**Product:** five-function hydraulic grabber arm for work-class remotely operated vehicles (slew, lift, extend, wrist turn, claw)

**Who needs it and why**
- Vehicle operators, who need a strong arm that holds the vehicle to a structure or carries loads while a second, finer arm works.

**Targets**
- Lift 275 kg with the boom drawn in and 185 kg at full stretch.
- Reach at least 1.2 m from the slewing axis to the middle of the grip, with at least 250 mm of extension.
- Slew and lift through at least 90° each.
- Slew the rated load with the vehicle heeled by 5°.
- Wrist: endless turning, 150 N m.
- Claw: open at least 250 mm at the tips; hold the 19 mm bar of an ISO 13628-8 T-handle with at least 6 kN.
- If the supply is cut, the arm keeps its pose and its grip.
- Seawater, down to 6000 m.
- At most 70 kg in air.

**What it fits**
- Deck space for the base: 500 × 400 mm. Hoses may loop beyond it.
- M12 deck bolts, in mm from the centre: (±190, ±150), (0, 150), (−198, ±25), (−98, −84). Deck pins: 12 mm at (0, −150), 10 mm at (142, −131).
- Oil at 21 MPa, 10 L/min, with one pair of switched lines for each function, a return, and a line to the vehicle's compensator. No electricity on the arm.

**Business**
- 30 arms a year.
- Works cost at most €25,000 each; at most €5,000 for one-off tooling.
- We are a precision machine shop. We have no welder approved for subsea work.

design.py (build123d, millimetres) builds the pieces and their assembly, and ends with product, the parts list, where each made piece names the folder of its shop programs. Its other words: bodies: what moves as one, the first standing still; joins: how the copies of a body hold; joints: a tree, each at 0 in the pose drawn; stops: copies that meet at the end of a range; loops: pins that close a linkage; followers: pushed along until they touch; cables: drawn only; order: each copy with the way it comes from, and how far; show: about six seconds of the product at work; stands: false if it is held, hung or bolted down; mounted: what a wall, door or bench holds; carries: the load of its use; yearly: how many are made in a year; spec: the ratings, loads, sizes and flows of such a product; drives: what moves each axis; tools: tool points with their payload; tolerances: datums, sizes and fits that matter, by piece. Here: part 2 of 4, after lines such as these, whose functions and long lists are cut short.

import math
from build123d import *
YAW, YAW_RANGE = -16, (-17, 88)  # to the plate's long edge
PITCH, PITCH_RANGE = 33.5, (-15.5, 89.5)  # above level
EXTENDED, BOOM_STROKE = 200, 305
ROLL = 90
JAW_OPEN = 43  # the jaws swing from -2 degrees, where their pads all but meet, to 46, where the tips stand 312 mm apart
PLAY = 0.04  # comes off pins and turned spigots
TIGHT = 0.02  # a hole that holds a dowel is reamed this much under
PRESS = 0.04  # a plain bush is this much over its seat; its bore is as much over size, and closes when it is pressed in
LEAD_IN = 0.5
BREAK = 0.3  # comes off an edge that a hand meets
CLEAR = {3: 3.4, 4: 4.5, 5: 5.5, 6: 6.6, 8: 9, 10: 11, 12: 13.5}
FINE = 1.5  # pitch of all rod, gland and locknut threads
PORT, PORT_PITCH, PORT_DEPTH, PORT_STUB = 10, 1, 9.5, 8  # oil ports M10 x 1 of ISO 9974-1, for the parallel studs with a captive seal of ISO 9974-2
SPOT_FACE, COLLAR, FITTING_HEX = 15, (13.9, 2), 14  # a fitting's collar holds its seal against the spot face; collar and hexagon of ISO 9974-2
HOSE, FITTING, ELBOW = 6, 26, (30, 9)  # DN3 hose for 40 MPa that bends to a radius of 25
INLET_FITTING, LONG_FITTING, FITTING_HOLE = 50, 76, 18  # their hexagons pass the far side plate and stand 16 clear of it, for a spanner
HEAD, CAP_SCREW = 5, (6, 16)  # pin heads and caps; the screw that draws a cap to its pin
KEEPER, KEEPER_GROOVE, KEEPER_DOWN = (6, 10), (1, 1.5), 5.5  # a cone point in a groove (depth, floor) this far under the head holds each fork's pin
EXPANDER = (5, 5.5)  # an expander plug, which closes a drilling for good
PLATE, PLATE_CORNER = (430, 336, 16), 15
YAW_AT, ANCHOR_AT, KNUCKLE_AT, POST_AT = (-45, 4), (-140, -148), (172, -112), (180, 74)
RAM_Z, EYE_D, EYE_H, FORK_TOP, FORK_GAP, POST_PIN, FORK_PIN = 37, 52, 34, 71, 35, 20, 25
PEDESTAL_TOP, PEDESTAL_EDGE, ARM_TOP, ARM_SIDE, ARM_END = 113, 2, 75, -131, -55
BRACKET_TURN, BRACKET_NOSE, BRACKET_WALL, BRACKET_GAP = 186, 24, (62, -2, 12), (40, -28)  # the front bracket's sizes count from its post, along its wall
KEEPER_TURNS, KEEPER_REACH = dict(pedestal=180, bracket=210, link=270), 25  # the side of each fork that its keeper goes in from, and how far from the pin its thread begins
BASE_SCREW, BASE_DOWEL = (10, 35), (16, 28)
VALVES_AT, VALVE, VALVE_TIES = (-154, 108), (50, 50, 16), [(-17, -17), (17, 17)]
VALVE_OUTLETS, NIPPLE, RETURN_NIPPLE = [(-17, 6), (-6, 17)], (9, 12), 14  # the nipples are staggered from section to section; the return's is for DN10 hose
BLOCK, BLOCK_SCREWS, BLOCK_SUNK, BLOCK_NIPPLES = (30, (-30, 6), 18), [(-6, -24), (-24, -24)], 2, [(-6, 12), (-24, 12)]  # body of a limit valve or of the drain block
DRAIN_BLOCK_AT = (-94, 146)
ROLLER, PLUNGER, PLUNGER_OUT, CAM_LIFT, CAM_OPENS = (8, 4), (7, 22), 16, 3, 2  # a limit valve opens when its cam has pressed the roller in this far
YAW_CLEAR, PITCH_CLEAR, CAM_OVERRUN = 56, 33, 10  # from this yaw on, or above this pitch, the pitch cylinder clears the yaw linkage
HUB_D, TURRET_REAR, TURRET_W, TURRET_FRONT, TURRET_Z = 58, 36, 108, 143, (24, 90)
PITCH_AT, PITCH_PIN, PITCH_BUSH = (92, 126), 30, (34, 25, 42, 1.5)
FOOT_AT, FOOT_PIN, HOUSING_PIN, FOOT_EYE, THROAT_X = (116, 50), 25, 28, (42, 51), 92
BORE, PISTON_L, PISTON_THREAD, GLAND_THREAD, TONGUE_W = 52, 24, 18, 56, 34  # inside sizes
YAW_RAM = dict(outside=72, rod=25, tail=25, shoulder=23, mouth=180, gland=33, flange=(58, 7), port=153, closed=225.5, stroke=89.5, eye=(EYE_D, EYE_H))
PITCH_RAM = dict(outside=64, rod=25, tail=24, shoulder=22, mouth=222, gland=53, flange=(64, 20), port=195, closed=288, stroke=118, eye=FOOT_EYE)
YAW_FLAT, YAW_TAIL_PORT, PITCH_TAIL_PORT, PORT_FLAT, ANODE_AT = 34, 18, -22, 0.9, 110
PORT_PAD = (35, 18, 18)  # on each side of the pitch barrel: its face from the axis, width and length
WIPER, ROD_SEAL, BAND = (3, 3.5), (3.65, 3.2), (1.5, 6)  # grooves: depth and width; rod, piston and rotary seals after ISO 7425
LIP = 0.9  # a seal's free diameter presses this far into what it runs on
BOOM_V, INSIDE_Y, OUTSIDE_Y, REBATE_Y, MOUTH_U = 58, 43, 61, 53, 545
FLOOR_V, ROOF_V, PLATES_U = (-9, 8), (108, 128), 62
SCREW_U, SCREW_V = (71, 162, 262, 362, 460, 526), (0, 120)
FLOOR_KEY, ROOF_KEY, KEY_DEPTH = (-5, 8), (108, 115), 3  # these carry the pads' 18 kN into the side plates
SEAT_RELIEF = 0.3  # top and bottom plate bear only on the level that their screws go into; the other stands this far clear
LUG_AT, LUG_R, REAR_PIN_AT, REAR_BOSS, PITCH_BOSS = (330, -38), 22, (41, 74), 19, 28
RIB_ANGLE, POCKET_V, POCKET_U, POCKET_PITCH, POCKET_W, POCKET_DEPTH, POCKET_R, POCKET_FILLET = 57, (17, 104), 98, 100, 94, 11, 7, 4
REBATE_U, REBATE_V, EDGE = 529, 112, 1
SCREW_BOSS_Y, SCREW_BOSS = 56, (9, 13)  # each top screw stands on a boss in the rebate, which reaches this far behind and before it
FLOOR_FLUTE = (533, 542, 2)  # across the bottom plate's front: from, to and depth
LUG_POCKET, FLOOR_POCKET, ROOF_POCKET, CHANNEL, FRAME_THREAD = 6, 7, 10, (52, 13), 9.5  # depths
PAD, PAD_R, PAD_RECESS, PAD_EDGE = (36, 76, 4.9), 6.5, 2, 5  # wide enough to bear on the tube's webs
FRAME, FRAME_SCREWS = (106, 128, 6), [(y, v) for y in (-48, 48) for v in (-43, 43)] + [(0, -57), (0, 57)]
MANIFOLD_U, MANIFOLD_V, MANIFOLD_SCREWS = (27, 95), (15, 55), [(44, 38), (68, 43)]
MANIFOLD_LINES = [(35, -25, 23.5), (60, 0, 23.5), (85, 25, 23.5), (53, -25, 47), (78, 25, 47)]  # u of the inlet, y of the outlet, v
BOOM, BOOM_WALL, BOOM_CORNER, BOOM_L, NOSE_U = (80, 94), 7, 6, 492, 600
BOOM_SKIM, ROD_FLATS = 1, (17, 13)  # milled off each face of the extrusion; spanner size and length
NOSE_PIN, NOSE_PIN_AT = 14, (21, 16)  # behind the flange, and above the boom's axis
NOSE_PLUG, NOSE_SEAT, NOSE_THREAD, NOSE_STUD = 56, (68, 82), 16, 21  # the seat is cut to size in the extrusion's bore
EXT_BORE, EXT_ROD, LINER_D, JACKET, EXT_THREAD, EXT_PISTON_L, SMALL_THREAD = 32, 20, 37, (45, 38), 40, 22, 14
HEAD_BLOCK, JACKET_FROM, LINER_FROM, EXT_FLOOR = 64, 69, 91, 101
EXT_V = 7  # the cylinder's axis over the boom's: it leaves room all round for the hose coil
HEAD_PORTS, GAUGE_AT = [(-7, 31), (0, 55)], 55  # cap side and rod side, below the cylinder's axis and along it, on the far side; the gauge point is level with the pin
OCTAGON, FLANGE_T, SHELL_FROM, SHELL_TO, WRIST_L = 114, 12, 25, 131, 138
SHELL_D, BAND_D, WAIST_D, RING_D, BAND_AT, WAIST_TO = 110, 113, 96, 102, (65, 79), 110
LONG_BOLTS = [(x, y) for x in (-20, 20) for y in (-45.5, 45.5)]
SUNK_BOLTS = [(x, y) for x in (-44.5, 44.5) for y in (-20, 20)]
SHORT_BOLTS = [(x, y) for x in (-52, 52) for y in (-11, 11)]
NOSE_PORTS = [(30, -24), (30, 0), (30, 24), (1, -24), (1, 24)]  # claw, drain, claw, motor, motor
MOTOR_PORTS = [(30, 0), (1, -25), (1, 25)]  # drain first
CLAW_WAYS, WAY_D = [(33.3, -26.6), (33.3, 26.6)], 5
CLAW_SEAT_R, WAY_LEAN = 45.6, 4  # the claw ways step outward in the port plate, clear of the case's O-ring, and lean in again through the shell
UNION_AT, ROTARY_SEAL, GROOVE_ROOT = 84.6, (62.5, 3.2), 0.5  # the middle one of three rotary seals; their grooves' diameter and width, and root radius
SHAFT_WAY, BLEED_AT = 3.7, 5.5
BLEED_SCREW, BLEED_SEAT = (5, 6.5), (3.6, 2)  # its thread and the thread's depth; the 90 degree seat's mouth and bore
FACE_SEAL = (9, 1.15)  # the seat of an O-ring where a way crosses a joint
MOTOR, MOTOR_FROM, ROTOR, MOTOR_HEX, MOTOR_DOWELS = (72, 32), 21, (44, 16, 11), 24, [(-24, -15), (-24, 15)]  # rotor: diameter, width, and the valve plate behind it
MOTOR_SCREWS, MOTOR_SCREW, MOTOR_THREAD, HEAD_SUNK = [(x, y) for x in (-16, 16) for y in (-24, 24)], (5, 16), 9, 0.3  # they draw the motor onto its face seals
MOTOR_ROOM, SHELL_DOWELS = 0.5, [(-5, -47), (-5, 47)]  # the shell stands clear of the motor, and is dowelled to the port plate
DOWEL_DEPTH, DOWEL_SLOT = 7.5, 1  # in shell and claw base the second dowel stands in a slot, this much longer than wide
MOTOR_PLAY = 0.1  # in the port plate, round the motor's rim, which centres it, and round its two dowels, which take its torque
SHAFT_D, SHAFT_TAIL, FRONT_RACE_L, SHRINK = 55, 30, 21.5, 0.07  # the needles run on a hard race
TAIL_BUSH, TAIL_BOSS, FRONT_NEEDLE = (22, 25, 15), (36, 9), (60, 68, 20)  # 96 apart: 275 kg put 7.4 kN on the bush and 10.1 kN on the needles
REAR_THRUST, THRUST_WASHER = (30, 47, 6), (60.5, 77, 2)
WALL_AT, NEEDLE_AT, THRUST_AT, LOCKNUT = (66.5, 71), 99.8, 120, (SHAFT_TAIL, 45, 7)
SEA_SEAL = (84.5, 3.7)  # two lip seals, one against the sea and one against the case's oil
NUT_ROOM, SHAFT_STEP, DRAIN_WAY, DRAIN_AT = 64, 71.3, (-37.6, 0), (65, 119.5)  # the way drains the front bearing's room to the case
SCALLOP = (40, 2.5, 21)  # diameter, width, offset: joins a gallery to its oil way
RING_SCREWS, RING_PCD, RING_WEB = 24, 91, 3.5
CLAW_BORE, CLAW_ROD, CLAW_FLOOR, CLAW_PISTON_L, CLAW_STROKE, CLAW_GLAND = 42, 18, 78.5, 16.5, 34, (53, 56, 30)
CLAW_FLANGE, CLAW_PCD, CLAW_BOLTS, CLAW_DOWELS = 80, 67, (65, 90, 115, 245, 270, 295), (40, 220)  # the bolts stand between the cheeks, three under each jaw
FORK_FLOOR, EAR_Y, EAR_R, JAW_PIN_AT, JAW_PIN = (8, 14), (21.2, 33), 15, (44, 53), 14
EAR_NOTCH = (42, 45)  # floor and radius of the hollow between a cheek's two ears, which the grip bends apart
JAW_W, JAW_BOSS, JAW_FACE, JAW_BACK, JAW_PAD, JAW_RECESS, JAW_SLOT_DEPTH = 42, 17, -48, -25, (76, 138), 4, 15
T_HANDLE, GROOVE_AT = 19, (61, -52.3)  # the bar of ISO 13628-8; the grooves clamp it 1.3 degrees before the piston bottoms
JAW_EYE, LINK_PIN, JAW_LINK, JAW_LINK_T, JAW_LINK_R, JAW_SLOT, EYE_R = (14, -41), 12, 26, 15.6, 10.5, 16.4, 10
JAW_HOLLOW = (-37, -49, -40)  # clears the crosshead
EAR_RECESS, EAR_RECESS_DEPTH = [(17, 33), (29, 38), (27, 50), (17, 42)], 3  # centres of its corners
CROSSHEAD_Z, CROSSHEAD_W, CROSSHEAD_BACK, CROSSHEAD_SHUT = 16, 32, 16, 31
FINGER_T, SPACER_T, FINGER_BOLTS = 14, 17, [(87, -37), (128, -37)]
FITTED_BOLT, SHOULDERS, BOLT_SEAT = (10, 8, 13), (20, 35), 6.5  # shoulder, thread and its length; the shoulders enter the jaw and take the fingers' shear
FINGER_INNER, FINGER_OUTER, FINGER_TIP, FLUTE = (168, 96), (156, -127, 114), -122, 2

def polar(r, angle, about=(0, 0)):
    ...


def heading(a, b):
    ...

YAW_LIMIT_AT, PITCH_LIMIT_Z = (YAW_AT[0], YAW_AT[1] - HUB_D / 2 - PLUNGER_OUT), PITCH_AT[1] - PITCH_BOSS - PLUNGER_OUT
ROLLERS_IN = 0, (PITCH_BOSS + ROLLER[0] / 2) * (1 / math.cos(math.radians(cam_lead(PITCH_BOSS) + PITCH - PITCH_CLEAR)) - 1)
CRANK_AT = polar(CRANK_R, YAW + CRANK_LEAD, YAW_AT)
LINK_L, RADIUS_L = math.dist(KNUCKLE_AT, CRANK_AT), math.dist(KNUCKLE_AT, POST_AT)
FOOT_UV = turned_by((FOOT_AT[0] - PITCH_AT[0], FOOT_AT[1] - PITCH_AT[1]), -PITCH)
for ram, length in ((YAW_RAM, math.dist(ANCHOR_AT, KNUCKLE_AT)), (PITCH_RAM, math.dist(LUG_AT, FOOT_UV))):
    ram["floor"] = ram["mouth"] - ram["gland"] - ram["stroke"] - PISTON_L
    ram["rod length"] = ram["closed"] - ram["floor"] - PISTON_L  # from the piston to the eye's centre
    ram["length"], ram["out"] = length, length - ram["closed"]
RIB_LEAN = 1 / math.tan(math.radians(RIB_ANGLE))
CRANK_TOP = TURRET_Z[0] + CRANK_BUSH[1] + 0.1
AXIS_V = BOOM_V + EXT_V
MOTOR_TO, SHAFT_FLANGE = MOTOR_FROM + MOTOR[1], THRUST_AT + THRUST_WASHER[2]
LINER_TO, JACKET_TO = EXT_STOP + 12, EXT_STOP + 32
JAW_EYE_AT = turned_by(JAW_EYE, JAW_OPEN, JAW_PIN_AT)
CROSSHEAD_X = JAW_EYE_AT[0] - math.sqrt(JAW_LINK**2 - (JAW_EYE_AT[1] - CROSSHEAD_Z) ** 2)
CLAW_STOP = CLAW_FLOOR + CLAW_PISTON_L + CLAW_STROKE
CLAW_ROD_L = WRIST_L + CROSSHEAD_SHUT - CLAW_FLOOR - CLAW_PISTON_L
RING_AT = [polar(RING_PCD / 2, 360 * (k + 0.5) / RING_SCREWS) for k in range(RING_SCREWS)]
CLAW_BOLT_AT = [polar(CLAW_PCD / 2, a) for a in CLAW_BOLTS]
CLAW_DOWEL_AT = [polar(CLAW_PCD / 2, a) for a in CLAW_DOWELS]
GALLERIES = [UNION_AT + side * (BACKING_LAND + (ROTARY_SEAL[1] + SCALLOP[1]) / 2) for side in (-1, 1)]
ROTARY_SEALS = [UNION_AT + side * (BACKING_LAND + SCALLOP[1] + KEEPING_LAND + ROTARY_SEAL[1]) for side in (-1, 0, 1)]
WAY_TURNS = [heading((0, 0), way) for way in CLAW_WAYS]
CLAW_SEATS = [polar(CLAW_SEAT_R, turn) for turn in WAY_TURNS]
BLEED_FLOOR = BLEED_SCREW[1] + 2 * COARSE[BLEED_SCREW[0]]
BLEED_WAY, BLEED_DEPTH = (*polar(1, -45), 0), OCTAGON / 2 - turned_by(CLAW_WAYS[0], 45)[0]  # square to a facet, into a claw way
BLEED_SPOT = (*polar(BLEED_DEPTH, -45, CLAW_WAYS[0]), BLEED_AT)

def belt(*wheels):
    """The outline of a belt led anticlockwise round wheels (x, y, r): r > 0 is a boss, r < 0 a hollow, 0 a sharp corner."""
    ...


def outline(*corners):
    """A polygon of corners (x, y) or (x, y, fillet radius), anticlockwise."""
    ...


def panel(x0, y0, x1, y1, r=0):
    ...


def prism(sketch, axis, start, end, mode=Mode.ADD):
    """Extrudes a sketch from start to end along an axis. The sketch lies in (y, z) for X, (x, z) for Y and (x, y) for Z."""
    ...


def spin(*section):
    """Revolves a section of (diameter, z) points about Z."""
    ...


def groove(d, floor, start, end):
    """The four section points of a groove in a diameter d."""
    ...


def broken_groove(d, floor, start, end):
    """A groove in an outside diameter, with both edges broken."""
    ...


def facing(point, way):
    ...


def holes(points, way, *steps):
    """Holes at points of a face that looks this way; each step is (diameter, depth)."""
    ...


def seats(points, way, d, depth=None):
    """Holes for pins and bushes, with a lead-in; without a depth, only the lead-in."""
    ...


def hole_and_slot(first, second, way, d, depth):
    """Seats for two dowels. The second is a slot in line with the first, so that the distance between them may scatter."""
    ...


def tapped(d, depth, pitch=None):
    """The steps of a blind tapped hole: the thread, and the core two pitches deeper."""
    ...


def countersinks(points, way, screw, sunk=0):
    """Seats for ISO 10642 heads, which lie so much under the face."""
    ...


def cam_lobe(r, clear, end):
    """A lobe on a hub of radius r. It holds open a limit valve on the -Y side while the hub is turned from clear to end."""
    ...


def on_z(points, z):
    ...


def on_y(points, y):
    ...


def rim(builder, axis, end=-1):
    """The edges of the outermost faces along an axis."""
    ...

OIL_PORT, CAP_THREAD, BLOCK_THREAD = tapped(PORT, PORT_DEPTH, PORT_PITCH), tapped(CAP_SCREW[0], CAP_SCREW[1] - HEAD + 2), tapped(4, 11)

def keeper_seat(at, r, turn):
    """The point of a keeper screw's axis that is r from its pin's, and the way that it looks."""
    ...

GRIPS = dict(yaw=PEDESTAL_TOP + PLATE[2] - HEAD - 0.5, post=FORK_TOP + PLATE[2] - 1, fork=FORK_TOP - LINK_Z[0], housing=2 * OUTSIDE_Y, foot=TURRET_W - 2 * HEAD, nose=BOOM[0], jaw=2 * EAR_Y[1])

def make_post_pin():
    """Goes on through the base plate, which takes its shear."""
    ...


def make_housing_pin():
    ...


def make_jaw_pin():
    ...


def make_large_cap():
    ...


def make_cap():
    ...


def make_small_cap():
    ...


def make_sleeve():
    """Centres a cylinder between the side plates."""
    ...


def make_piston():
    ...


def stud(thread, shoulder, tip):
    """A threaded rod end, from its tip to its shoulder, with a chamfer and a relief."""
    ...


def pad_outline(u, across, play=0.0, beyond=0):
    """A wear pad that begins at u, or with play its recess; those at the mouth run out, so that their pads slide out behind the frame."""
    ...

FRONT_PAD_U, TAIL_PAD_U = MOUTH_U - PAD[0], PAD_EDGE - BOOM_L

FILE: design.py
def side_pockets():
    (low, high), r = POCKET_V, POCKET_R
    lean, ribs = (high - low) * RIB_LEAN, [POCKET_U + k * POCKET_PITCH for k in range(4)]
    last_rib = POCKET_U - POCKET_PITCH + POCKET_W - r / math.sin(math.radians(RIB_ANGLE))
    rear = belt((last_rib + r * RIB_LEAN, low + r, r), (last_rib + lean - r * RIB_LEAN, high - r, r), (70, high - r, r), (*REAR_PIN_AT, -REAR_BOSS - 3), (23, 39, r), (38, low + r, r))
    slanted = [outline((u, low, r), (u + POCKET_W, low, r), (u + POCKET_W + lean, high, r), (u + lean, high, r)) for u in ribs[:3]]
    front = outline((ribs[3], low, r), (REBATE_U - 7, low, r), (REBATE_U - 7, high, r), (ribs[3] + lean, high, r))
    return [rear, *slanted, front]


def side_plate(lobe=None):
    """What both side plates share, drawn as the near one."""
    (lu, lv), low, high = LUG_AT, FLOOR_V[0], ROOF_V[1]
    with BuildPart() as plate:
        prism(belt((0, 0, PITCH_BOSS), (72, low - 40, -40), (215, low - 120, -120), (lu - 47, lv - 13, -24), (lu, lv, LUG_R), (lu + 49, low - 7, -7), (MOUTH_U - 3, low + 3, 3),
                   (MOUTH_U - 3, high - 3, 3), (PLATES_U + 2, high - 4, 4), (REAR_PIN_AT[0] - 2, REAR_PIN_AT[1] + 28, -7), (*REAR_PIN_AT, REAR_BOSS)), "Y", -OUTSIDE_Y, -INSIDE_Y)
        if lobe:
            prism(lobe, "Y", -OUTSIDE_Y, -INSIDE_Y)
        prism(outline((0, REBATE_V), (REBATE_U, REBATE_V, 4), (REBATE_U, POCKET_V[0], 6.5), (MOUTH_U + 20, POCKET_V[0]), (MOUTH_U + 20, high + 20), (0, high + 20)), "Y", -OUTSIDE_Y, -SCREW_BOSS_Y, Mode.SUBTRACT)
        bays = [panel(start + SCREW_BOSS[1], REBATE_V, end - SCREW_BOSS[0], high + 20, 6.5) for start, end in zip(SCREW_U, SCREW_U[1:])]
        for bay in (*bays, panel(REBATE_U, POCKET_V[0], MOUTH_U + 20, REBATE_V, 6.5)):
            prism(bay, "Y", -SCREW_BOSS_Y, -REBATE_Y, Mode.SUBTRACT)
        for pocket in side_pockets():
            with BuildPart(mode=Mode.SUBTRACT) as room:
                prism(pocket, "Y", -OUTSIDE_Y, POCKET_DEPTH - OUTSIDE_Y)
                fillet(rim(room, Axis.Y), POCKET_FILLET)
        prism(belt((lu - 46, -9, 4.5), (lu - 25, -23, 4.5), (lu, lv, 3 - LUG_R), (lu + 16, -18, 4.5), (lu + 20, -9, 4.5)), "Y", -OUTSIDE_Y, LUG_POCKET - OUTSIDE_Y, Mode.SUBTRACT)
        chamfer(rim(plate, Axis.Y, 0), EDGE)
        prism(pad_outline(FRONT_PAD_U, BOOM_V, 0.05, 10), "Y", -INSIDE_Y - PAD_RECESS, -INSIDE_Y, Mode.SUBTRACT)
        for under, over in (FLOOR_KEY, ROOF_KEY):
            prism(panel(PLATES_U - 3.5, under - PLAY, MOUTH_U + 10, over + PLAY, 3.3), "Y", -INSIDE_Y - KEY_DEPTH, -INSIDE_Y, Mode.SUBTRACT)
        holes(on_y([(u, v) for u in SCREW_U for v in SCREW_V], -INSIDE_Y), "+Y", (CLEAR[8], 20))
        for pins, d in (([(0, 0)], PITCH_PIN), ([LUG_AT, REAR_PIN_AT], HOUSING_PIN)):
            seats(on_y(pins, -INSIDE_Y), "+Y", d, 20)
            seats(on_y(pins, -OUTSIDE_Y), "-Y", d)
        holes([(MOUTH_U, y, BOOM_V + v) for y, v in FRAME_SCREWS if y < 0], "+X", *tapped(4, FRAME_THREAD))
    return plate.part


def make_near_side_plate():
    with BuildPart() as plate:
        add(side_plate())
        holes(on_y(MANIFOLD_SCREWS, -INSIDE_Y), "+Y", (CLEAR[6], 20))
        holes(on_y([(REAR_PIN_AT[0] + GAUGE_AT, REAR_PIN_AT[1])], -INSIDE_Y), "+Y", (FITTING_HOLE, 20))
    return plate.part


def make_far_side_plate():
    """All hoses enter here, and its boss is the pitch limit valve's cam."""
    ports = [(u, v) for u, _, v in MANIFOLD_LINES] + [(REAR_PIN_AT[0] + z, AXIS_V - x) for x, z in HEAD_PORTS]
    with BuildPart() as plate:
        add(mirror(side_plate(cam_lobe(PITCH_BOSS, PITCH_CLEAR, PITCH_RANGE[1])), Plane.XZ, mode=Mode.PRIVATE))
        holes(on_y(ports, INSIDE_Y), "-Y", (FITTING_HOLE, 20))
    return plate.part


def cross_plate(inner, outer, key, screw_v, bays, depth):
    """A top or bottom plate: pockets on its outer face between the screws, a wear pad's recess on its inner one."""
    out, on_keys = math.copysign(1, outer - inner), key[0] < screw_v < key[1]
    shoulder, tip = (INSIDE_Y - SEAT_RELIEF, INSIDE_Y + KEY_DEPTH) if on_keys else (INSIDE_Y, INSIDE_Y + KEY_DEPTH - SEAT_RELIEF)
    with BuildPart() as plate:
        prism(panel(PLATES_U, -shoulder, MOUTH_U, shoulder), "Z", inner, outer)
        prism(panel(PLATES_U, -tip, MOUTH_U, tip), "Z", *key)
        for start, end in bays:
            with BuildPart(mode=Mode.SUBTRACT) as room:
                prism(panel(start + 8, 8 - INSIDE_Y, end - 8, INSIDE_Y - 8, POCKET_R), "Z", outer, outer - out * depth)
                fillet(rim(room, Axis.Z, 0 if out > 0 else -1), POCKET_FILLET)
        prism(pad_outline(FRONT_PAD_U, 0, 0.05, 10), "Z", inner, inner + out * PAD_RECESS, Mode.SUBTRACT)
        for way, side in (("+Y", 1), ("-Y", -1)):
            holes([(u, side * (INSIDE_Y + KEY_DEPTH), screw_v) for u in SCREW_U], way, *tapped(8, 14 + KEY_DEPTH))
        holes([(MOUTH_U, 0, BOOM_V + v) for y, v in FRAME_SCREWS if y == 0 and v * out > 0], "+X", *tapped(4, FRAME_THREAD))
    return plate.part


def make_top_plate():
    return cross_plate(*ROOF_V, ROOF_KEY, SCREW_V[1], list(zip(SCREW_U, SCREW_U[1:])), ROOF_POCKET)


def make_bottom_plate():
    with BuildPart() as plate:
        add(cross_plate(*FLOOR_V[::-1], FLOOR_KEY, SCREW_V[0], [(SCREW_U[3] + 14, SCREW_U[4]), SCREW_U[4:]], FLOOR_POCKET))
        prism(panel(0, -CHANNEL[0] / 2, SCREW_U[3] + 16, CHANNEL[0] / 2, 8.5), "Z", FLOOR_V[0], FLOOR_V[0] + CHANNEL[1], Mode.SUBTRACT)  # room for the pitch barrel
        prism(panel(FLOOR_FLUTE[0], 8 - INSIDE_Y, FLOOR_FLUTE[1], INSIDE_Y - 8, 4), "Z", FLOOR_V[0], FLOOR_V[0] + FLOOR_FLUTE[2], Mode.SUBTRACT)
    return plate.part


def make_mouth_frame():
    (width, height, thick), (w, h) = FRAME, BOOM
    with BuildPart() as frame:
        prism(panel(-width / 2, -height / 2, width / 2, height / 2, 7), "X", 0, thick)
        prism(panel(-w / 2 - 0.8, -h / 2 - 0.8, w / 2 + 0.8, h / 2 + 0.8, 4.3), "X", 0, thick, Mode.SUBTRACT)
        chamfer(rim(frame, Axis.X), EDGE)
        holes([(thick, y, z) for y, z in FRAME_SCREWS], "+X", (CLEAR[4], thick))
    return frame.part


def make_manifold():
    """The housing's rear spacer; it turns the five wrist lines from the far side into the boom."""
    (back, front), (low, high) = MANIFOLD_U, MANIFOLD_V
    with BuildPart() as block:
        prism(panel(back, low, front, high - 0.1, 1), "Y", -INSIDE_Y, INSIDE_Y)
        for u, y, v in MANIFOLD_LINES:
            holes([(u, INSIDE_Y, v)], "+Y", *OIL_PORT, (6, INSIDE_Y - y + 2))
            holes([(front, y, v)], "+X", *OIL_PORT, (5, front - u))
        holes(on_y(MANIFOLD_SCREWS, -INSIDE_Y), "-Y", *tapped(6, 11))
    return block.part


def make_wear_pad():
    with BuildPart() as pad:
        prism(pad_outline(0, 0), "Z", 0, PAD[2])
        chamfer(rim(pad, Axis.Z), EDGE)
    return pad.part


# ---------------------------------------------------------------- boom and wrist
def make_boom_tube():
    """Along X, with its front end at the origin."""
    w, h, (seat_w, seat_h) = BOOM[0] / 2, BOOM[1] / 2, NOSE_SEAT
    with BuildPart() as tube:
        prism(panel(-w - BOOM_SKIM, -h - BOOM_SKIM, w + BOOM_SKIM, h + BOOM_SKIM, BOOM_CORNER), "X", -BOOM_L, 0)
        prism(panel(-w, -h, w, h), "X", -BOOM_L, 0, Mode.INTERSECT)
        prism(panel(BOOM_WALL - w, BOOM_WALL - h, w - BOOM_WALL, h - BOOM_WALL), "X", -BOOM_L, 0, Mode.SUBTRACT)
        for side in (-1, 1):
            prism(pad_outline(TAIL_PAD_U, 0, 0.05), "Y", side * w, side * (w - PAD_RECESS), Mode.SUBTRACT)
            prism(pad_outline(TAIL_PAD_U, 0, 0.05), "Z", side * h, side * (h - PAD_RECESS), Mode.SUBTRACT)
        prism(panel(-seat_w / 2, -seat_h / 2, seat_w / 2, seat_h / 2), "X", -NOSE_PLUG - 1, 0, Mode.SUBTRACT)
        seats([(-NOSE_PIN_AT[0], -w, NOSE_PIN_AT[1])], "-Y", NOSE_PIN, BOOM[0])
    return tube.part


def octagon():
    return outline(*[(*polar(OCTAGON / 2 / math.cos(math.pi / 8), 22.5 + 45 * k), 20) for k in range(8)])


def make_boom_nose():
    """Plugs the tube, takes the boom's rod and carries the wrist. The five hoses end on its back, in reach of a spanner. Wrist pieces have Z along the boom and X downward."""
    (w, h), (back, high), (boss, boss_l) = (size / 2 - PLAY for size in NOSE_SEAT), NOSE_PIN_AT, TAIL_BOSS
    with BuildPart() as nose:
        prism(panel(-h, -w, h, w, 4), "Z", -NOSE_PLUG, 0)
        chamfer(rim(nose, Axis.Z, 0), EDGE)
        prism(octagon(), "Z", 0, FLANGE_T)
        holes(on_z(NOSE_PORTS, -NOSE_PLUG), "-Z", *OIL_PORT)
        holes(on_z(CLAW_WAYS + MOTOR_PORTS, FLANGE_T), "+Z", FACE_SEAL, (WAY_D, NOSE_PLUG + FLANGE_T - PORT_DEPTH))
        seats([(0, 0, FLANGE_T)], "+Z", boss, boss_l + 0.5)
        holes(on_z(LONG_BOLTS, FLANGE_T), "+Z", (CLEAR[6], FLANGE_T))
        holes(on_z(SHORT_BOLTS, FLANGE_T), "+Z", (CLEAR[5], FLANGE_T))
        holes([(-EXT_V, 0, -NOSE_PLUG)], "-Z", *tapped(NOSE_THREAD, 22.5, FINE))
        seats([(-high, -w, -back)], "-Y", NOSE_PIN, 2 * w)
        holes([BLEED_SPOT], BLEED_WAY, *tapped(*BLEED_SCREW), (BLEED_SEAT[1], BLEED_DEPTH))
        with Locations(facing(BLEED_SPOT, BLEED_WAY) * Pos(0, 0, -BLEED_FLOOR)):
            Cone(0, BLEED_SEAT[0] / 2, BLEED_SEAT[0] / 2, align=(Align.CENTER, Align.CENTER, Align.MAX), mode=Mode.SUBTRACT)
    return nose.part


def make_port_plate():
    """Closes the wrist, carries the motor and the shaft's tail bush, and leads the five lines on to the motor, the case and the two claw ways."""
    thick, (boss, boss_l) = SHELL_FROM - FLANGE_T, TAIL_BOSS
    with BuildPart() as plate:
        with Locations((0, 0, FLANGE_T)):
            Cylinder(boss / 2 - PLAY, boss_l, align=(Align.CENTER, Align.CENTER, Align.MAX))
        chamfer(rim(plate, Axis.Z, 0), LEAD_IN)
        prism(octagon(), "Z", FLANGE_T, SHELL_FROM)
        seats([(0, 0, SHELL_FROM)], "+Z", MOTOR[0] + MOTOR_PLAY, SHELL_FROM - MOTOR_FROM)
        seats([(0, 0, MOTOR_FROM)], "+Z", *TAIL_BUSH[1:])
        holes(on_z(MOTOR_PORTS, MOTOR_FROM), "+Z", FACE_SEAL, (WAY_D, thick))
        holes(on_z(CLAW_WAYS, FLANGE_T), "-Z", (WAY_D, thick - 4))
        holes(on_z(CLAW_SEATS, SHELL_FROM), "+Z", FACE_SEAL, (WAY_D, thick - 3))
        holes(on_z(MOTOR_SCREWS, MOTOR_FROM), "+Z", FACE_SEAL, (CLEAR[MOTOR_SCREW[0]], thick))
        countersinks(on_z(MOTOR_SCREWS, FLANGE_T), "-Z", MOTOR_SCREW[0], HEAD_SUNK)
        holes(on_z(LONG_BOLTS, FLANGE_T), "-Z", (CLEAR[6], thick))
        holes(on_z(SUNK_BOLTS, FLANGE_T), "-Z", (CLEAR[6], thick), (11, 6.5))
        holes(on_z(SHORT_BOLTS, FLANGE_T), "-Z", (5, thick))
        seats(on_z(MOTOR_DOWELS, MOTOR_FROM), "+Z", 6 + MOTOR_PLAY, 6.5)
        seats(on_z(SHELL_DOWELS, SHELL_FROM), "+Z", 6 - TIGHT, 6.5)
    return plate.part

def make_wrist_shell():
    (b0, b1), (w0, w1), land, pocket = BAND_AT, WALL_AT, SHAFT_D + 0.2, MOTOR[0] + 0.3
    front, sea = FRONT_NEEDLE[1] - 0.04, SHELL_TO - 2 * SEA_SEAL[1] - 0.2  # the seat is R7, for a drawn cup in aluminium
    grooves = [(z - wide / 2, z + wide / 2, d) for places, (d, wide) in ((ROTARY_SEALS, ROTARY_SEAL), (GALLERIES, (SHAFT_D + 5, SCALLOP[1]))) for z in places]
    with BuildPart() as shell:
        spin((SHELL_D - 1, SHELL_FROM), (SHELL_D, SHELL_FROM + 0.5), (SHELL_D, b0), (BAND_D - 2, b0), (BAND_D, b0 + 1), *broken_groove(BAND_D, BAND_D - 2, b0 + 5.5, b0 + 8.5), (BAND_D, b1 - 2), (BAND_D - 4, b1),
             (WAIST_D, b1), (WAIST_D, WAIST_TO), (RING_D - 2 * BREAK, WAIST_TO), (RING_D, WAIST_TO + BREAK),
             *broken_groove(RING_D, RING_D - 1.2, WAIST_TO + 9, WAIST_TO + 11), (RING_D, SHELL_TO - 0.5), (RING_D - 1, SHELL_TO),
             (SEA_SEAL[0], SHELL_TO), (SEA_SEAL[0], sea), (CLAW_FLANGE + 0.4, sea), (CLAW_FLANGE + 0.4, THRUST_AT),
             (FRONT_NEEDLE[1] + 1, THRUST_AT), (front, THRUST_AT - 0.5), (front, NEEDLE_AT), (land, NEEDLE_AT),
             *[p for z0, z1, d in sorted(grooves, reverse=True) for p in groove(land, d, z1, z0)], (land, w1), (SHAFT_TAIL + 1, w1), (SHAFT_TAIL + 1, w0),
             (NUT_ROOM, w0), (NUT_ROOM, MOTOR_TO + MOTOR_ROOM), (pocket, MOTOR_TO + MOTOR_ROOM), (pocket, SHELL_FROM + 1.15), (MOTOR[0] + 3.8, SHELL_FROM + 1.15), (MOTOR[0] + 3.8, SHELL_FROM))
        fillet(shell.edges().filter_by(GeomType.CIRCLE).filter_by(lambda edge: math.isclose(2 * edge.radius, ROTARY_SEAL[0])), GROOVE_ROOT)
        for turn, z in zip(WAY_TURNS, GALLERIES):
            with Locations(Rot(0, 0, turn) * Pos(CLAW_SEAT_R, 0, SHELL_FROM) * Rot(0, -WAY_LEAN, 0)):
                Cylinder(3, 2 * (z + 1.5 - SHELL_FROM), mode=Mode.SUBTRACT)
            holes([(*polar(SCALLOP[2], turn), z + SCALLOP[1] / 2)], "+Z", SCALLOP[:2])
        hole_and_slot(*on_z(SHELL_DOWELS, SHELL_FROM), "-Z", 6, DOWEL_DEPTH)
        holes(on_z([DRAIN_WAY], THRUST_AT), "+Z", (WAY_D, THRUST_AT - DRAIN_AT[0]))
        holes([(-SCALLOP[2], 0, z + SCALLOP[1] / 2) for z in DRAIN_AT], "+Z", SCALLOP[:2])
        holes(on_z(LONG_BOLTS + SUNK_BOLTS, SHELL_FROM), "-Z", *tapped(6, 17))
        holes(on_z(RING_AT, SHELL_TO), "+Z", *tapped(3, 7.5))
    return shell.part


def make_front_ring():
    """Holds the seawater seals; its rim guards the screw heads."""
    with BuildPart() as ring:
        spin((CLAW_FLANGE + 0.6, SHELL_TO), (RING_D, SHELL_TO), (RING_D, WRIST_L - 1), (RING_D - 2, WRIST_L), (RING_PCD + 6.4, WRIST_L), (RING_PCD + 6.4, SHELL_TO + RING_WEB), (CLAW_FLANGE + 0.6, SHELL_TO + RING_WEB))
        holes(on_z(RING_AT, SHELL_TO), "-Z", (CLEAR[3], RING_WEB))
    return ring.part


def make_wrist_shaft():
    """Driven at its tail, bored out in front as the claw's cylinder."""
    journal, small, large, nut, flange = TAIL_BUSH[0] - PLAY, SHAFT_TAIL - PLAY, SHAFT_D - 0.02, MOTOR_TO, SHAFT_FLANGE
    tail, relief, step, way = MOTOR_FROM - TAIL_BUSH[2] + 1, WALL_AT[0] - REAR_THRUST[2] - 1, SHAFT_STEP, (CLAW_BORE + SHAFT_D) / 4
    with BuildPart() as shaft:
        spin((0, tail), (journal - 1, tail), (journal, tail + 1), (journal, MOTOR_FROM + 1), (0, MOTOR_FROM + 1))
        prism(hexagon(MOTOR_HEX - 0.15), "Z", MOTOR_FROM + 1, nut)
        spin((0, nut), (LOCKNUT[0] - 2, nut), (LOCKNUT[0], nut + 1), *groove(LOCKNUT[0], LOCKNUT[0] - 2.2, relief, relief + 2.5)[:3], (small, relief + 2.5), (small, step), (large - 1.2, step), (large, step + 1), (large, flange),
             (CLAW_FLANGE - 1, flange), (CLAW_FLANGE, flange + 0.5), (CLAW_FLANGE, WRIST_L - 1), (CLAW_FLANGE - 1, WRIST_L), (CLAW_GLAND[0] + 1, WRIST_L), (CLAW_GLAND[0], WRIST_L - 0.8),
             (CLAW_GLAND[0], CLAW_STOP - 1.5), (CLAW_BORE + 1, CLAW_STOP - 1.5), (CLAW_BORE, CLAW_STOP - 2.5), (CLAW_BORE, CLAW_FLOOR), (0, CLAW_FLOOR))
        holes([(-large / 2, 0, GALLERIES[0] + 0.25)], "-X", (3, 10))
        holes([(large / 2, 0, GALLERIES[1] - 0.25)], "+X", (3, large / 2 - way))
        holes([(way, 0, WRIST_L)], "+Z", (SHAFT_WAY, WRIST_L - GALLERIES[1] + 1))
        holes([(-z, y, WRIST_L) for y, z in CLAW_BOLT_AT], "+Z", *tapped(8, 10.5))
        seats([(-z, y, WRIST_L) for y, z in CLAW_DOWEL_AT], "+Z", 6 - TIGHT, 8)
    return shaft.part


def make_front_race(stock=0):
    """Hardened, ground and shrunk on the wrist shaft; stock is what the lathe leaves on each side."""
    bore, d = SHAFT_D - SHRINK - 2 * stock, FRONT_NEEDLE[0] - 0.02 + 2 * stock
    edge = 0.5 + stock
    with BuildPart() as race:
        spin((bore + 2 * edge, 0), (d - 2 * edge, 0), (d, edge), (d, FRONT_RACE_L - edge), (d - 2 * edge, FRONT_RACE_L), (bore + 2 * edge, FRONT_RACE_L), (bore, FRONT_RACE_L - edge), (bore, edge))
    return race.part


def make_thrust_washer():
    """Takes a push on the claw, in the case's oil."""
    bore, d, thick = THRUST_WASHER
    with BuildPart() as washer:
        spin((bore, 0), (d, 0), (d, thick), (bore, thick))
    return washer.part


def hexagon(flats):
    return outline(*[polar(flats / math.sqrt(3), 60 * k) for k in range(6)])


def make_claw_gland():
    """Guides the crosshead's rod, and centres the claw base on the shaft."""
    (spigot, lip, neck), bore, face = (d - PLAY for d in CLAW_GLAND), CLAW_ROD + 0.06, WRIST_L + FORK_FLOOR[1] - 0.5
    with BuildPart() as body:
        spin((spigot - 1, CLAW_STOP), (spigot, CLAW_STOP + 0.5), *groove(spigot, CLAW_GLAND[0] - 3.2, CLAW_STOP + 4, CLAW_STOP + 6.7), (spigot, WRIST_L), (lip, WRIST_L), (lip, WRIST_L + 2.5), (neck, WRIST_L + 2.5),
             (neck, face - 0.5), (neck - 1, face), (bore + 1, face), (bore, face - 0.5), *groove(bore, CLAW_ROD + 2 * WIPER[0], face - 2, face - 2 - WIPER[1]),
             *groove(bore, CLAW_ROD + 2 * ROD_SEAL[0], CLAW_STOP + 3 + ROD_SEAL[1], CLAW_STOP + 3)[:3], (CLAW_ROD + 1, CLAW_STOP + 3), (CLAW_ROD + 1, CLAW_STOP))
    return body.part


# ---------------------------------------------------------------- claw
def make_claw_base():
    (flange, floor), (inner, outer), (px, pz), (notch, hollow) = FORK_FLOOR, EAR_Y, JAW_PIN_AT, EAR_NOTCH
    with BuildPart() as base:
        prism(belt((flange, -43, 0), (px, -pz, EAR_R), (notch + hollow, 0, -hollow), (px, pz, EAR_R), (flange, 43, 0)), "Y", -outer, outer)
        with Locations(facing((0, 0, 0), "+X")):
            Cylinder(CLAW_FLANGE / 2, floor, align=(Align.CENTER, Align.CENTER, Align.MIN))
        prism(panel(-inner, -80, inner, 80), "X", floor, 80, Mode.SUBTRACT)
        recess = belt(*[(*corner, 4.5) for corner in EAR_RECESS])
        for side in (-1, 1):
            for shape in (recess, recess.mirror(Plane.XZ)):
                prism(shape, "Y", side * outer, side * (outer - EAR_RECESS_DEPTH), Mode.SUBTRACT)
        seats([(0, 0, 0)], "-X", CLAW_GLAND[1], 2.5)
        seats([(2.5, 0, 0)], "-X", CLAW_GLAND[2], floor - 2.5)
        holes([(0, y, z) for y, z in CLAW_BOLT_AT], "-X", (CLEAR[8] - 0.6, floor))
        hole_and_slot(*[(0, y, z) for y, z in CLAW_DOWEL_AT], "-X", 6, DOWEL_DEPTH)
        seats([(px, -outer, side * pz) for side in (-1, 1)], "-Y", JAW_PIN, 2 * outer)
    return base.part


def make_crosshead():
    """One piece with the claw's piston rod; along Z, with its pins along Y through z = 0."""
    back = CLAW_ROD / 2 + 3
    with BuildPart() as head:
        spin(*stud(SMALL_THREAD, -CLAW_ROD_L, 1 - CLAW_ROD_L - CLAW_PISTON_L), (CLAW_ROD - 0.6, -CLAW_ROD_L), (CLAW_ROD, 1 - CLAW_ROD_L), (CLAW_ROD, -CROSSHEAD_BACK), (0, -CROSSHEAD_BACK))
        prism(belt((back, -CROSSHEAD_BACK, 0), (CROSSHEAD_Z, 0, EYE_R), (-CROSSHEAD_Z, 0, EYE_R), (-back, -CROSSHEAD_BACK, 0)), "Y", -CROSSHEAD_W / 2, CROSSHEAD_W / 2)
        prism(panel(-30, -JAW_SLOT / 2, 30, JAW_SLOT / 2), "Z", -JAW_LINK_R - 0.5, EYE_R, Mode.SUBTRACT)
        seats([(side * CROSSHEAD_Z, CROSSHEAD_W / 2, 0) for side in (-1, 1)], "+Y", LINK_PIN - TIGHT, CROSSHEAD_W)
    return head.part


def make_jaw_link():
    with BuildPart() as link:
        prism(belt((0, 0, JAW_LINK_R), (JAW_LINK, 0, JAW_LINK_R)), "Y", -JAW_LINK_T / 2, JAW_LINK_T / 2)
        for way, side in (("+Y", 1), ("-Y", -1)):
            seats(on_y([(0, 0), (JAW_LINK, 0)], side * JAW_LINK_T / 2), way, LINK_PIN + 2, JAW_LINK_T)
    return link.part


def make_jaw():
    """About its pivot, closed: X toward the fingers, Z outward. The cross groove takes a tool's T-handle."""
    half, end, (ex, ez), (gx, gz), lip = JAW_W / 2, JAW_PAD[1], JAW_EYE, GROOVE_AT, T_HANDLE / 2 + 1
    with BuildPart() as jaw:
        prism(belt((0, 0, JAW_BOSS), JAW_HOLLOW, (ex, ez, EYE_R), (gx - lip, JAW_FACE + 3, 3), (gx, gz, -T_HANDLE / 2), (gx + lip, JAW_FACE + 3, 3), (end - 2, JAW_FACE + 2, 2), (end - 2, JAW_BACK - 2, 2)), "Y", -half, half)
        for side in (-1, 1):
            prism(outline((27, -40, 4.5), (78, -31, 4.5), (15, 5, 4.5)), "Y", side * half, side * (half - JAW_RECESS), Mode.SUBTRACT)
        prism(panel(-40, -JAW_SLOT / 2, ex + 16, JAW_SLOT / 2, 5.5), "Z", -60, ez + JAW_SLOT_DEPTH, Mode.SUBTRACT)
        seats([(0, half, 0)], "+Y", JAW_PIN + 2, JAW_W)
        seats([(0, -half, 0)], "-Y", JAW_PIN + 2)
        seats(on_y([JAW_EYE], half), "+Y", LINK_PIN - TIGHT, JAW_W)
        for way, side in (("+Y", 1), ("-Y", -1)):
            holes(on_y(FINGER_BOLTS, side * half), way, (FITTED_BOLT[0], BOLT_SEAT), (FITTED_BOLT[1], JAW_W))
    return jaw.part


def finger_outline():
    (ix, ir), (ox, oz, big), (rx, rz) = FINGER_INNER, FINGER_OUTER, FINGER_BOLTS[0]
    tip = lambda x, z, r: (x + math.sqrt(r * r - (FINGER_TIP - z) ** 2), FINGER_TIP)
    root, inner_z = rz - JAW_FACE, JAW_FACE - ir
    lean = math.degrees(math.atan2(oz - rz, ox - rx) + math.asin((big - root) / math.hypot(ox - rx, oz - rz))) + 90
    with BuildSketch() as sketch:
        with BuildLine():
            Line(polar(root, lean, (rx, rz)), polar(big, lean, (ox, oz)))
            RadiusArc(polar(big, lean, (ox, oz)), tip(ox, oz, big), big)
            Line(tip(ox, oz, big), tip(ix, inner_z, ir))
            RadiusArc(tip(ix, inner_z, ir), (ix, JAW_FACE), -ir)
            Line((ix, JAW_FACE), (rx, JAW_FACE))
            ThreePointArc((rx, JAW_FACE), (rx - root, rz), polar(root, lean, (rx, rz)))
        make_face()
    return sketch.sketch.face()


def finger_flute():
    """A tapering recess that follows the finger's curve."""
    (ix, ir), (ox, oz, big) = FINGER_INNER, FINGER_OUTER
    outer = [polar(big - 4, a, (ox, oz)) for a in (99, 72, 42)]
    inner = [polar(ir + 4, a, (ix, JAW_FACE - ir)) for a in (47, 70, 90)]
    with BuildSketch() as sketch:
        with BuildLine():
            ThreePointArc(*outer)
            Line(outer[2], inner[0])
            ThreePointArc(*inner)
            Polyline(inner[2], (outer[0][0], inner[2][1]), outer[0])
        make_face()
        fillet(sketch.vertices().filter_by(lambda v: abs(v.X - ix) > 1), 3.2)
    return sketch.sketch.face()


def make_finger():
    """In the jaw's coordinates; all four are alike."""
    half = FINGER_T / 2
    with BuildPart() as finger:
        prism(finger_outline(), "Y", -half, half)
        for side in (-1, 1):
            prism(finger_flute(), "Y", side * half, side * (half - FLUTE), Mode.SUBTRACT)
        holes(on_y(FINGER_BOLTS, half), "+Y", (FITTED_BOLT[0], FINGER_T))
    return finger.part


def make_finger_spacer():
    """Sets the wide pair of fingers outside the narrow pair."""
    with BuildPart() as spacer:
        prism(panel(JAW_PAD[0], JAW_FACE, JAW_PAD[1], JAW_BACK + 1, 3), "Y", -SPACER_T / 2, SPACER_T / 2)
        holes(on_y(FINGER_BOLTS, SPACER_T / 2), "+Y", (FITTED_BOLT[0], SPACER_T))
    return spacer.part


# ---------------------------------------------------------------- bought parts
def socket_screw(d, length):
    """ISO 4762."""
    head, key = {3: (5.5, 2.5), 4: (7, 3), 5: (8.5, 4), 6: (10, 5), 8: (13, 6)}[d]
    with BuildPart() as screw:
        spin((0, d), (0.9 * head, d), (head, 0.9 * d), (head, 0), (d, 0), (d, 0.5 - length), (d - 1, -length), (0, -length))
        prism(hexagon(key), "Z", 0.45 * d, d, Mode.SUBTRACT)
    return screw.part


def shoulder_screw(length):
    """ISO 7379."""
    shoulder, d, thread_l = FITTED_BOLT[0] - 0.03, *FITTED_BOLT[1:]
    with BuildPart() as screw:
        spin((0, 7), (14.6, 7), (16, 6.3), (16, 0), (shoulder, 0), (shoulder, -length), (d, -length), (d, 0.6 - length - thread_l), (d - 1.2, -length - thread_l), (0, -length - thread_l))
        prism(hexagon(5), "Z", 3, 7, Mode.SUBTRACT)
    return screw.part


def sunk_screw(d, length):
    """ISO 10642."""
    with BuildPart() as screw:
        spin((0, 0), (2.24 * d, 0), (d, -0.62 * d), (d, 0.6 - length), (d - 1.2, -length), (0, -length))
        prism(hexagon({5: 3, 6: 4, 10: 6}[d]), "Z", -0.44 * d, 0, Mode.SUBTRACT)
    return screw.part


def keeper_screw():
    """ISO 4027."""
    (d, length), tip = KEEPER, KEEPER_GROOVE[1]
    with BuildPart() as screw:
        spin((0, 0), (d, 0), (d, (d - tip) / 2 - length), (tip, -length), (0, -length))
        prism(hexagon(d / 2), "Z", -0.4 * length, 0, Mode.SUBTRACT)
    return screw.part


def bleed_screw():
    """Its cone shuts on a seat; eased half a turn, it lets the air out through its bore."""
    d, (seat, bore) = BLEED_SCREW[0], BLEED_SEAT
    with BuildPart() as screw:
        spin((0, 0), (d, 0), (d, -d), (seat, -d), (seat, -BLEED_FLOOR), (bore / 2, -BLEED_FLOOR - seat / 2 + bore / 4), (0, -BLEED_FLOOR - seat / 2 + bore / 4))
        prism(hexagon(d / 2), "Z", -d / 2, 0, Mode.SUBTRACT)
        holes([(0, 0, 0)], "+Z", (1.2, d + 2.5))
        holes([(d / 2, 0, -d - 1.5)], "+X", (1, d))
    return screw.part


def expander_plug():
    """As set: the ball has spread the sleeve into its seat."""
    d, length = EXPANDER
    with BuildPart() as plug:
        spin((0, -length), (d - 0.5, -length), (d + PRESS, 1 - length), (d + PRESS, 0), (d - 1.4, 0), (d - 1.4, -d / 2), (0, -d / 2))
        with Locations((0, 0, -d / 2)):
            Sphere(0.4 * d)
    return plug.part


def dowel(d, length):
    """ISO 2338, or hardened after ISO 8734."""
    with BuildPart() as pin_:
        spin((0, 0), (0.8 * d, 0), (d, d / 10), (d, length - d / 10), (0.8 * d, length), (0, length))
    return pin_.part


def ring(bore, d, length):
    """A seal, guide band or needle bearing, standing on z = 0."""
    with BuildPart() as part:
        spin((bore, 0.3), (bore + 0.6, 0), (d - 0.6, 0), (d, 0.3), (d, length - 0.3), (d - 0.6, length), (bore + 0.6, length), (bore, length - 0.3))
    return part.part


def split_ring(bore, d, length):
    """A guide band, cut so that it springs into its groove."""
    with BuildPart() as part:
        add(ring(bore, d, length))
        prism(panel(0, -1.5, d, 1.5), "Z", 0, length, Mode.SUBTRACT)
    return part.part


def plain_bush(bore, seat, length):
    return ring(bore + PRESS, seat + PRESS, length)


def flanged_bush(bore, seat, length, flange, thick):
    bore, d = bore + PRESS, seat + PRESS
    with BuildPart() as bush:
        spin((bore, thick - 0.5), (bore + 1, thick), (flange, thick), (flange, 0), (d, 0), (d, thick - length + 0.5), (d - 1, thick - length), (bore, thick - length))
    return bush.part


def o_ring(bore, cord):
    with BuildPart() as seal:
        Torus((bore + cord) / 2, cord / 2)
    return seal.part


def port_stud():
    """The section of a fitting's stud and of the collar that bears on z = 0; the collar's seal is not drawn."""
    d, thick = COLLAR
    return [(0, -PORT_STUB), (PORT, -PORT_STUB), (PORT, 0), (d, 0), (d, thick)]


def fitting(length):
    """A straight hose fitting."""
    with BuildPart() as part:
        prism(hexagon(FITTING_HEX), "Z", COLLAR[1], length - 16)
        spin(*port_stud(), (9, COLLAR[1]), (9, length - 1), (8, length), (0, length))
        holes([(0, 0, length)], "+Z", (4, length + PORT_STUB))
    return part.part


def elbow():
    """A banjo hose fitting with a seal on each side of its ring; its leg, with a union nut, points along X."""
    leg, height = ELBOW
    with BuildPart() as part:
        spin(*port_stud(), (COLLAR[0], height + 6), (0, height + 6))
        prism(hexagon(FITTING_HEX), "Z", height + 6, height + 9)
        with Locations(facing((0, 0, height), "+X")):
            Cylinder(4.5, leg, align=(Align.CENTER, Align.CENTER, Align.MIN))
        prism(Pos(0, height) * hexagon(12), "X", leg - 18, leg - 8)
        holes([(leg, 0, height)], "+X", (4, leg))
        holes([(0, 0, -PORT_STUB)], "-Z", (5, PORT_STUB + height + 3))
    return part.part


def test_coupling(stem, d, length):
    """A capped gauge and bleed point."""
    with BuildPart() as part:
        prism(hexagon(FITTING_HEX), "Z", COLLAR[1], stem)
        spin(*port_stud(), (PORT, COLLAR[1]), (PORT, stem), (d, stem), (d, length - 2), (d - 4, length), (0, length))
        prism(hexagon(d / 3), "Z", length - 3, length, Mode.SUBTRACT)
    return part.part


def anode(flange, height, d, stud_l):
    with BuildPart() as part:
        spin((0, -stud_l), (d, -stud_l), (d, 0), (flange, 0), (flange, 3), (flange - 3, 4.5), (11, 4.5), (11, height - 1.5), (8, height), (0, height))
        prism(hexagon(13), "Z", 0, 0.4 * height)
    return part.part


def nipples(points, way, d=NIPPLE[0]):
    """Hose ends on a face of a valve."""
    with Locations([facing(p, way) for p in points]):
        Cylinder(d / 2, NIPPLE[1], align=(Align.CENTER, Align.CENTER, Align.MIN))


def valve_section(level, returns=False):
    """A sandwich valve, with nipples toward +Y and -X: the arm's hoses go on one side and the vehicle's lines on the other. The return leaves toward -Y."""
    (length, width, height), outlets = VALVE, VALVE_OUTLETS[level % 2]
    with BuildPart() as section:
        prism(panel(-length / 2, -width / 2, length / 2, width / 2, 3), "Z", 0, height)
        chamfer(rim(section, Axis.Z), 0.5)
        nipples([(-length / 2, y, height / 2) for y in outlets], "-X")
        nipples([(x, width / 2, height / 2) for x in outlets], "+Y")
        if returns:
            nipples([(RETURN_NIPPLE, -width / 2, height / 2)], "-Y", RETURN_NIPPLE)
        holes(on_z(VALVE_TIES, height), "+Z", (CLEAR[6], height))
    return section.part


def valve_block(plunger=False):
    """A small valve with two nipples toward +Y; a limit valve's plunger comes out along X."""
    length, (back, front), thick = BLOCK
    with BuildPart() as block:
        prism(panel(-length, back, 0, front, 1), "Z", 0, thick)
        nipples(on_y(BLOCK_NIPPLES, front), "+Y")
        holes(on_z(BLOCK_SCREWS, thick), "+Z", (CLEAR[4], thick), (8, BLOCK_SUNK))
        if plunger:
            holes([(0, 0, thick / 2)], "+X", (PLUNGER[0], PLUNGER[1] - PLUNGER_OUT + ROLLER[0] / 2 + CAM_LIFT + 0.5))
    return block.part


def roller_plunger():
    """Along Z, from its roller's crown."""
    (d, width), (stem, length) = ROLLER, PLUNGER
    with BuildPart() as plunger:
        with Locations((0, 0, -d / 2)):
            Cylinder((stem - PLAY) / 2, length, align=(Align.CENTER, Align.CENTER, Align.MAX))
            Cylinder(d / 2, width, rotation=(0, 90, 0))
    return plunger.part


def motor_case():
    """A closed orbit motor cartridge: valve plate, orbiting outer ring and wear plate. Its rotor turns on a fixed axis; the drain passes right through."""
    (d, length), (rotor, width, plate), hole = MOTOR, ROTOR, MOTOR_HEX + 5
    with BuildPart() as case:
        spin((hole, 0), (d, 0), (d, length), (hole, length), *groove(hole, rotor + 0.1, plate + width, plate))
        holes(on_z(MOTOR_PORTS[1:], 0), "-Z", (WAY_D, plate - 3))
        holes(on_z(MOTOR_PORTS[:1], 0), "-Z", (WAY_D, length))
        holes(on_z(MOTOR_DOWELS, 0), "-Z", (6 - TIGHT, 7))
        holes(on_z(MOTOR_SCREWS, 0), "-Z", (MOTOR_SCREW[0], MOTOR_THREAD))
    return case.part


def motor_rotor():
    with BuildPart() as rotor:
        spin((0, 0.05), (ROTOR[0], 0.05), (ROTOR[0], ROTOR[1] - 0.05), (0, ROTOR[1] - 0.05))
        prism(hexagon(MOTOR_HEX), "Z", 0, ROTOR[1], Mode.SUBTRACT)
    return rotor.part


def locknut():
    bore, d, thick = LOCKNUT
    with BuildPart() as nut:
        spin((bore, 0), (d - 6, 0), (d, 2), (d, thick), (bore, thick))
        with PolarLocations(d / 2, 4):
            Box(4, 5, 2 * thick, mode=Mode.SUBTRACT)
    return nut.part


# ---------------------------------------------------------------- frames of the links
ALONG_X, NEAR, FAR, FLIP = Rot(0, 90, 0), Rot(90, 0, 0), Rot(-90, 0, 0), Rot(180, 0, 0)  # turn Z to +X, -Y, +Y, -Z
BASE = Pos(0, 0, PLATE[2])
BRACKET = BASE * Pos(*POST_AT) * Rot(0, 0, BRACKET_TURN)
TURRET = BASE * Pos(*YAW_AT) * Rot(0, 0, YAW)
LINK = BASE * Pos(*KNUCKLE_AT) * Rot(0, 0, heading(KNUCKLE_AT, CRANK_AT))
RADIUS = BASE * Pos(*KNUCKLE_AT, RAM_Z) * Rot(0, 0, heading(KNUCKLE_AT, POST_AT) + 90) * NEAR
YAW_BARREL = BASE * Pos(*ANCHOR_AT, RAM_Z) * Rot(0, 0, heading(ANCHOR_AT, KNUCKLE_AT) + 90) * NEAR
ARM = TURRET * Pos(PITCH_AT[0], 0, PITCH_AT[1]) * Rot(0, -PITCH, 0)
PITCH_BARREL = ARM * Pos(LUG_AT[0], 0, LUG_AT[1]) * Rot(0, 90 - heading(LUG_AT, FOOT_UV), 0)
BOOM_RAM = ARM * Pos(REAR_PIN_AT[0], 0, AXIS_V) * ALONG_X
TUBE = ARM * Pos(NOSE_U + EXTENDED, 0, BOOM_V)
WRIST = TUBE * ALONG_X
SHAFT = TUBE * Rot(ROLL, 0, 0) * ALONG_X
CLAW = TUBE * Pos(WRIST_L, 0, 0) * Rot(ROLL, 0, 0)
CROSSHEAD = CLAW * Pos(CROSSHEAD_X, 0, 0) * ALONG_X
HALVES = [CLAW, CLAW * FLIP]
JAWS = [half * Pos(JAW_PIN_AT[0], 0, JAW_PIN_AT[1]) * Rot(0, -JAW_OPEN, 0) for half in HALVES]
JAW_LINKS = [half * Pos(CROSSHEAD_X, 0, CROSSHEAD_Z) * Rot(0, -heading((CROSSHEAD_X, CROSSHEAD_Z), JAW_EYE_AT), 0) for half in HALVES]


def up(z):
    return Pos(0, 0, z)


def across(y):
    return Pos(0, y, 0)


def eye_place(frame, length):
    """An eye on a rod that runs along a frame's Z, with its pin along that frame's Y."""
    return frame * up(length) * FAR * Rot(0, 0, -90)


YAW_PISTON, PITCH_PISTON = (frame * up(ram["floor"] + ram["out"]) for frame, ram in ((YAW_BARREL, YAW_RAM), (PITCH_BARREL, PITCH_RAM)))
YAW_GLAND, PITCH_GLAND, BOOM_GLAND = YAW_BARREL * up(YAW_RAM["mouth"]), PITCH_BARREL * up(PITCH_RAM["mouth"]), BOOM_RAM * up(JACKET_TO)
BOOM_PISTON, CLAW_PISTON = BOOM_RAM * up(EXT_FLOOR + EXTENDED), CROSSHEAD * up(-CLAW_ROD_L - CLAW_PISTON_L)
KNUCKLE, POST_EYE, FOOT = eye_place(YAW_BARREL, YAW_RAM["length"]), eye_place(RADIUS, RADIUS_L), eye_place(PITCH_BARREL, PITCH_RAM["length"])
VALVE_STACK = [BASE * Pos(*VALVES_AT, k * VALVE[2]) for k in range(6)]  # pilot plate, yaw, boom, pitch, claw, wrist
LIMIT_VALVES = [BASE * Pos(*YAW_LIMIT_AT) * Rot(0, 0, 90), TURRET * Pos(PITCH_AT[0], TURRET_W / 2 - HEAD, PITCH_LIMIT_Z) * FAR * Rot(0, 0, -90)]
ROLLERS = [place * Pos(PLUNGER_OUT - pressed_in, 0, BLOCK[2] / 2) * ALONG_X for place, pressed_in in zip(LIMIT_VALVES, ROLLERS_IN)]
DRAIN_BLOCK = BASE * Pos(*DRAIN_BLOCK_AT)
YAW_ELBOWS = [YAW_BARREL * Pos(YAW_TAIL_PORT, 0, -YAW_RAM["tail"]) * FLIP, YAW_BARREL * Pos(YAW_RAM["outside"] / 2 - PORT_FLAT, 0, YAW_RAM["port"]) * ALONG_X]
PITCH_ELBOWS = [PITCH_BARREL * Pos(PITCH_TAIL_PORT, 0, -PITCH_RAM["tail"]) * FLIP, PITCH_BARREL * Pos(0, PORT_PAD[0], PITCH_RAM["port"]) * FAR * Rot(0, 0, -90)]
INLETS = [ARM * Pos(u, INSIDE_Y, v) * FAR for u, _, v in MANIFOLD_LINES]
OUTLETS = [ARM * Pos(MANIFOLD_U[1], y, v) * ALONG_X for _, y, v in MANIFOLD_LINES]
WRIST_PORTS = [WRIST * Pos(x, y, -NOSE_PLUG) * FLIP for x, y in NOSE_PORTS]
BOOM_PORTS = [BOOM_RAM * Pos(x, TONGUE_W / 2, z) * FAR for x, z in HEAD_PORTS]

# Pins: where the head bears, and the length to the cap.
LARGE_PINS = [(BASE * Pos(*YAW_AT, PEDESTAL_TOP), GRIPS["yaw"]), (ARM * across(-OUTSIDE_Y) * NEAR, GRIPS["housing"])]
FORK_PINS = [(BASE * Pos(*at, FORK_TOP), GRIPS[kind]) for at, kind in ((ANCHOR_AT, "post"), (POST_AT, "post"), (KNUCKLE_AT, "fork"))]

KEEPERS = [frame * facing(*keeper_seat((0, 0), (d - PLAY) / 2 - KEEPER_GROOVE[0] + KEEPER[1], turn))
           for frame, d, turn in zip((BASE * Pos(*ANCHOR_AT), BRACKET, LINK), (POST_PIN, POST_PIN, FORK_PIN), KEEPER_TURNS.values())]
HOUSING_PINS = [(ARM * Pos(u, -OUTSIDE_Y, v) * NEAR, GRIPS["housing"]) for u, v in (LUG_AT, REAR_PIN_AT)]
FOOT_PINS = [(TURRET * Pos(FOOT_AT[0], -GRIPS["foot"] / 2, FOOT_AT[1]) * NEAR, GRIPS["foot"])]
NOSE_PINS = [(TUBE * Pos(-NOSE_PIN_AT[0], -BOOM[0] / 2, NOSE_PIN_AT[1]) * NEAR, GRIPS["nose"])]
JAW_PINS = [(CLAW * Pos(JAW_PIN_AT[0], -EAR_Y[1], side * JAW_PIN_AT[1]) * NEAR, GRIPS["jaw"]) for side in (1, -1)]


def tails(pins):
    return [place * up(-grip) * FLIP for place, grip in pins]


LARGE_CAPS, CAPS, SMALL_CAPS = tails(LARGE_PINS), tails(HOUSING_PINS + FOOT_PINS), tails(NOSE_PINS + JAW_PINS)
CRANK_CAP = LINK * Pos(LINK_L, 0, CRANK_TOP)  # hangs the drag link on the turret's bush


def pads(frame, u, high, wide, turn):
    """Four wear pads round the frame's X: top, near, bottom, far. The sizes are to their backs."""
    return [frame * Rot(90 * k, 0, 0) * Pos(u, 0, wide if k % 2 else high) * Rot(turn, 0, 0) for k in range(4)]


FRONT_PADS = pads(ARM * up(BOOM_V), FRONT_PAD_U, ROOF_V[0] - BOOM_V + PAD_RECESS, INSIDE_Y + PAD_RECESS, 180)
TAIL_PADS = pads(TUBE, TAIL_PAD_U, BOOM[1] / 2 - PAD_RECESS, BOOM[0] / 2 - PAD_RECESS, 0)

if __name__ == "__main__":
    post_pin, housing_pin, jaw_pin, large_cap, pin_cap, small_cap = make_post_pin(), make_housing_pin(), make_jaw_pin(), make_large_cap(), make_cap(), make_small_cap()
    ram_piston, sleeve, wear_pad, jaw_link, jaw, finger, spacer = make_piston(), make_sleeve(), make_wear_pad(), make_jaw_link(), make_jaw(), make_finger(), make_finger_spacer()
    cap_screw, base_screw, base_dowel, small_dowel = sunk_screw(*CAP_SCREW), sunk_screw(*BASE_SCREW), dowel(*BASE_DOWEL), dowel(6, 12)
    m8x30, m8x22, m6x40, m6x20, m6x16, m5x22, m4x14, m3x10 = (socket_screw(*size) for size in ((8, 30), (8, 22), (6, 40), (6, 20), (6, 16), (5, 22), (4, 14), (3, 10)))
    hose_fitting, banjo = fitting(FITTING), elbow()
    seals = lambda rod: [shape(rod - lip, rod + 2 * deep, wide) for shape, lip, (deep, wide) in ((ring, LIP, WIPER), (ring, LIP, ROD_SEAL), (split_ring, 0, BAND))]
    yaw_seals, pitch_seals, boom_seals, claw_seals = (seals(rod) for rod in (YAW_RAM["rod"], PITCH_RAM["rod"], EXT_ROD, CLAW_ROD))
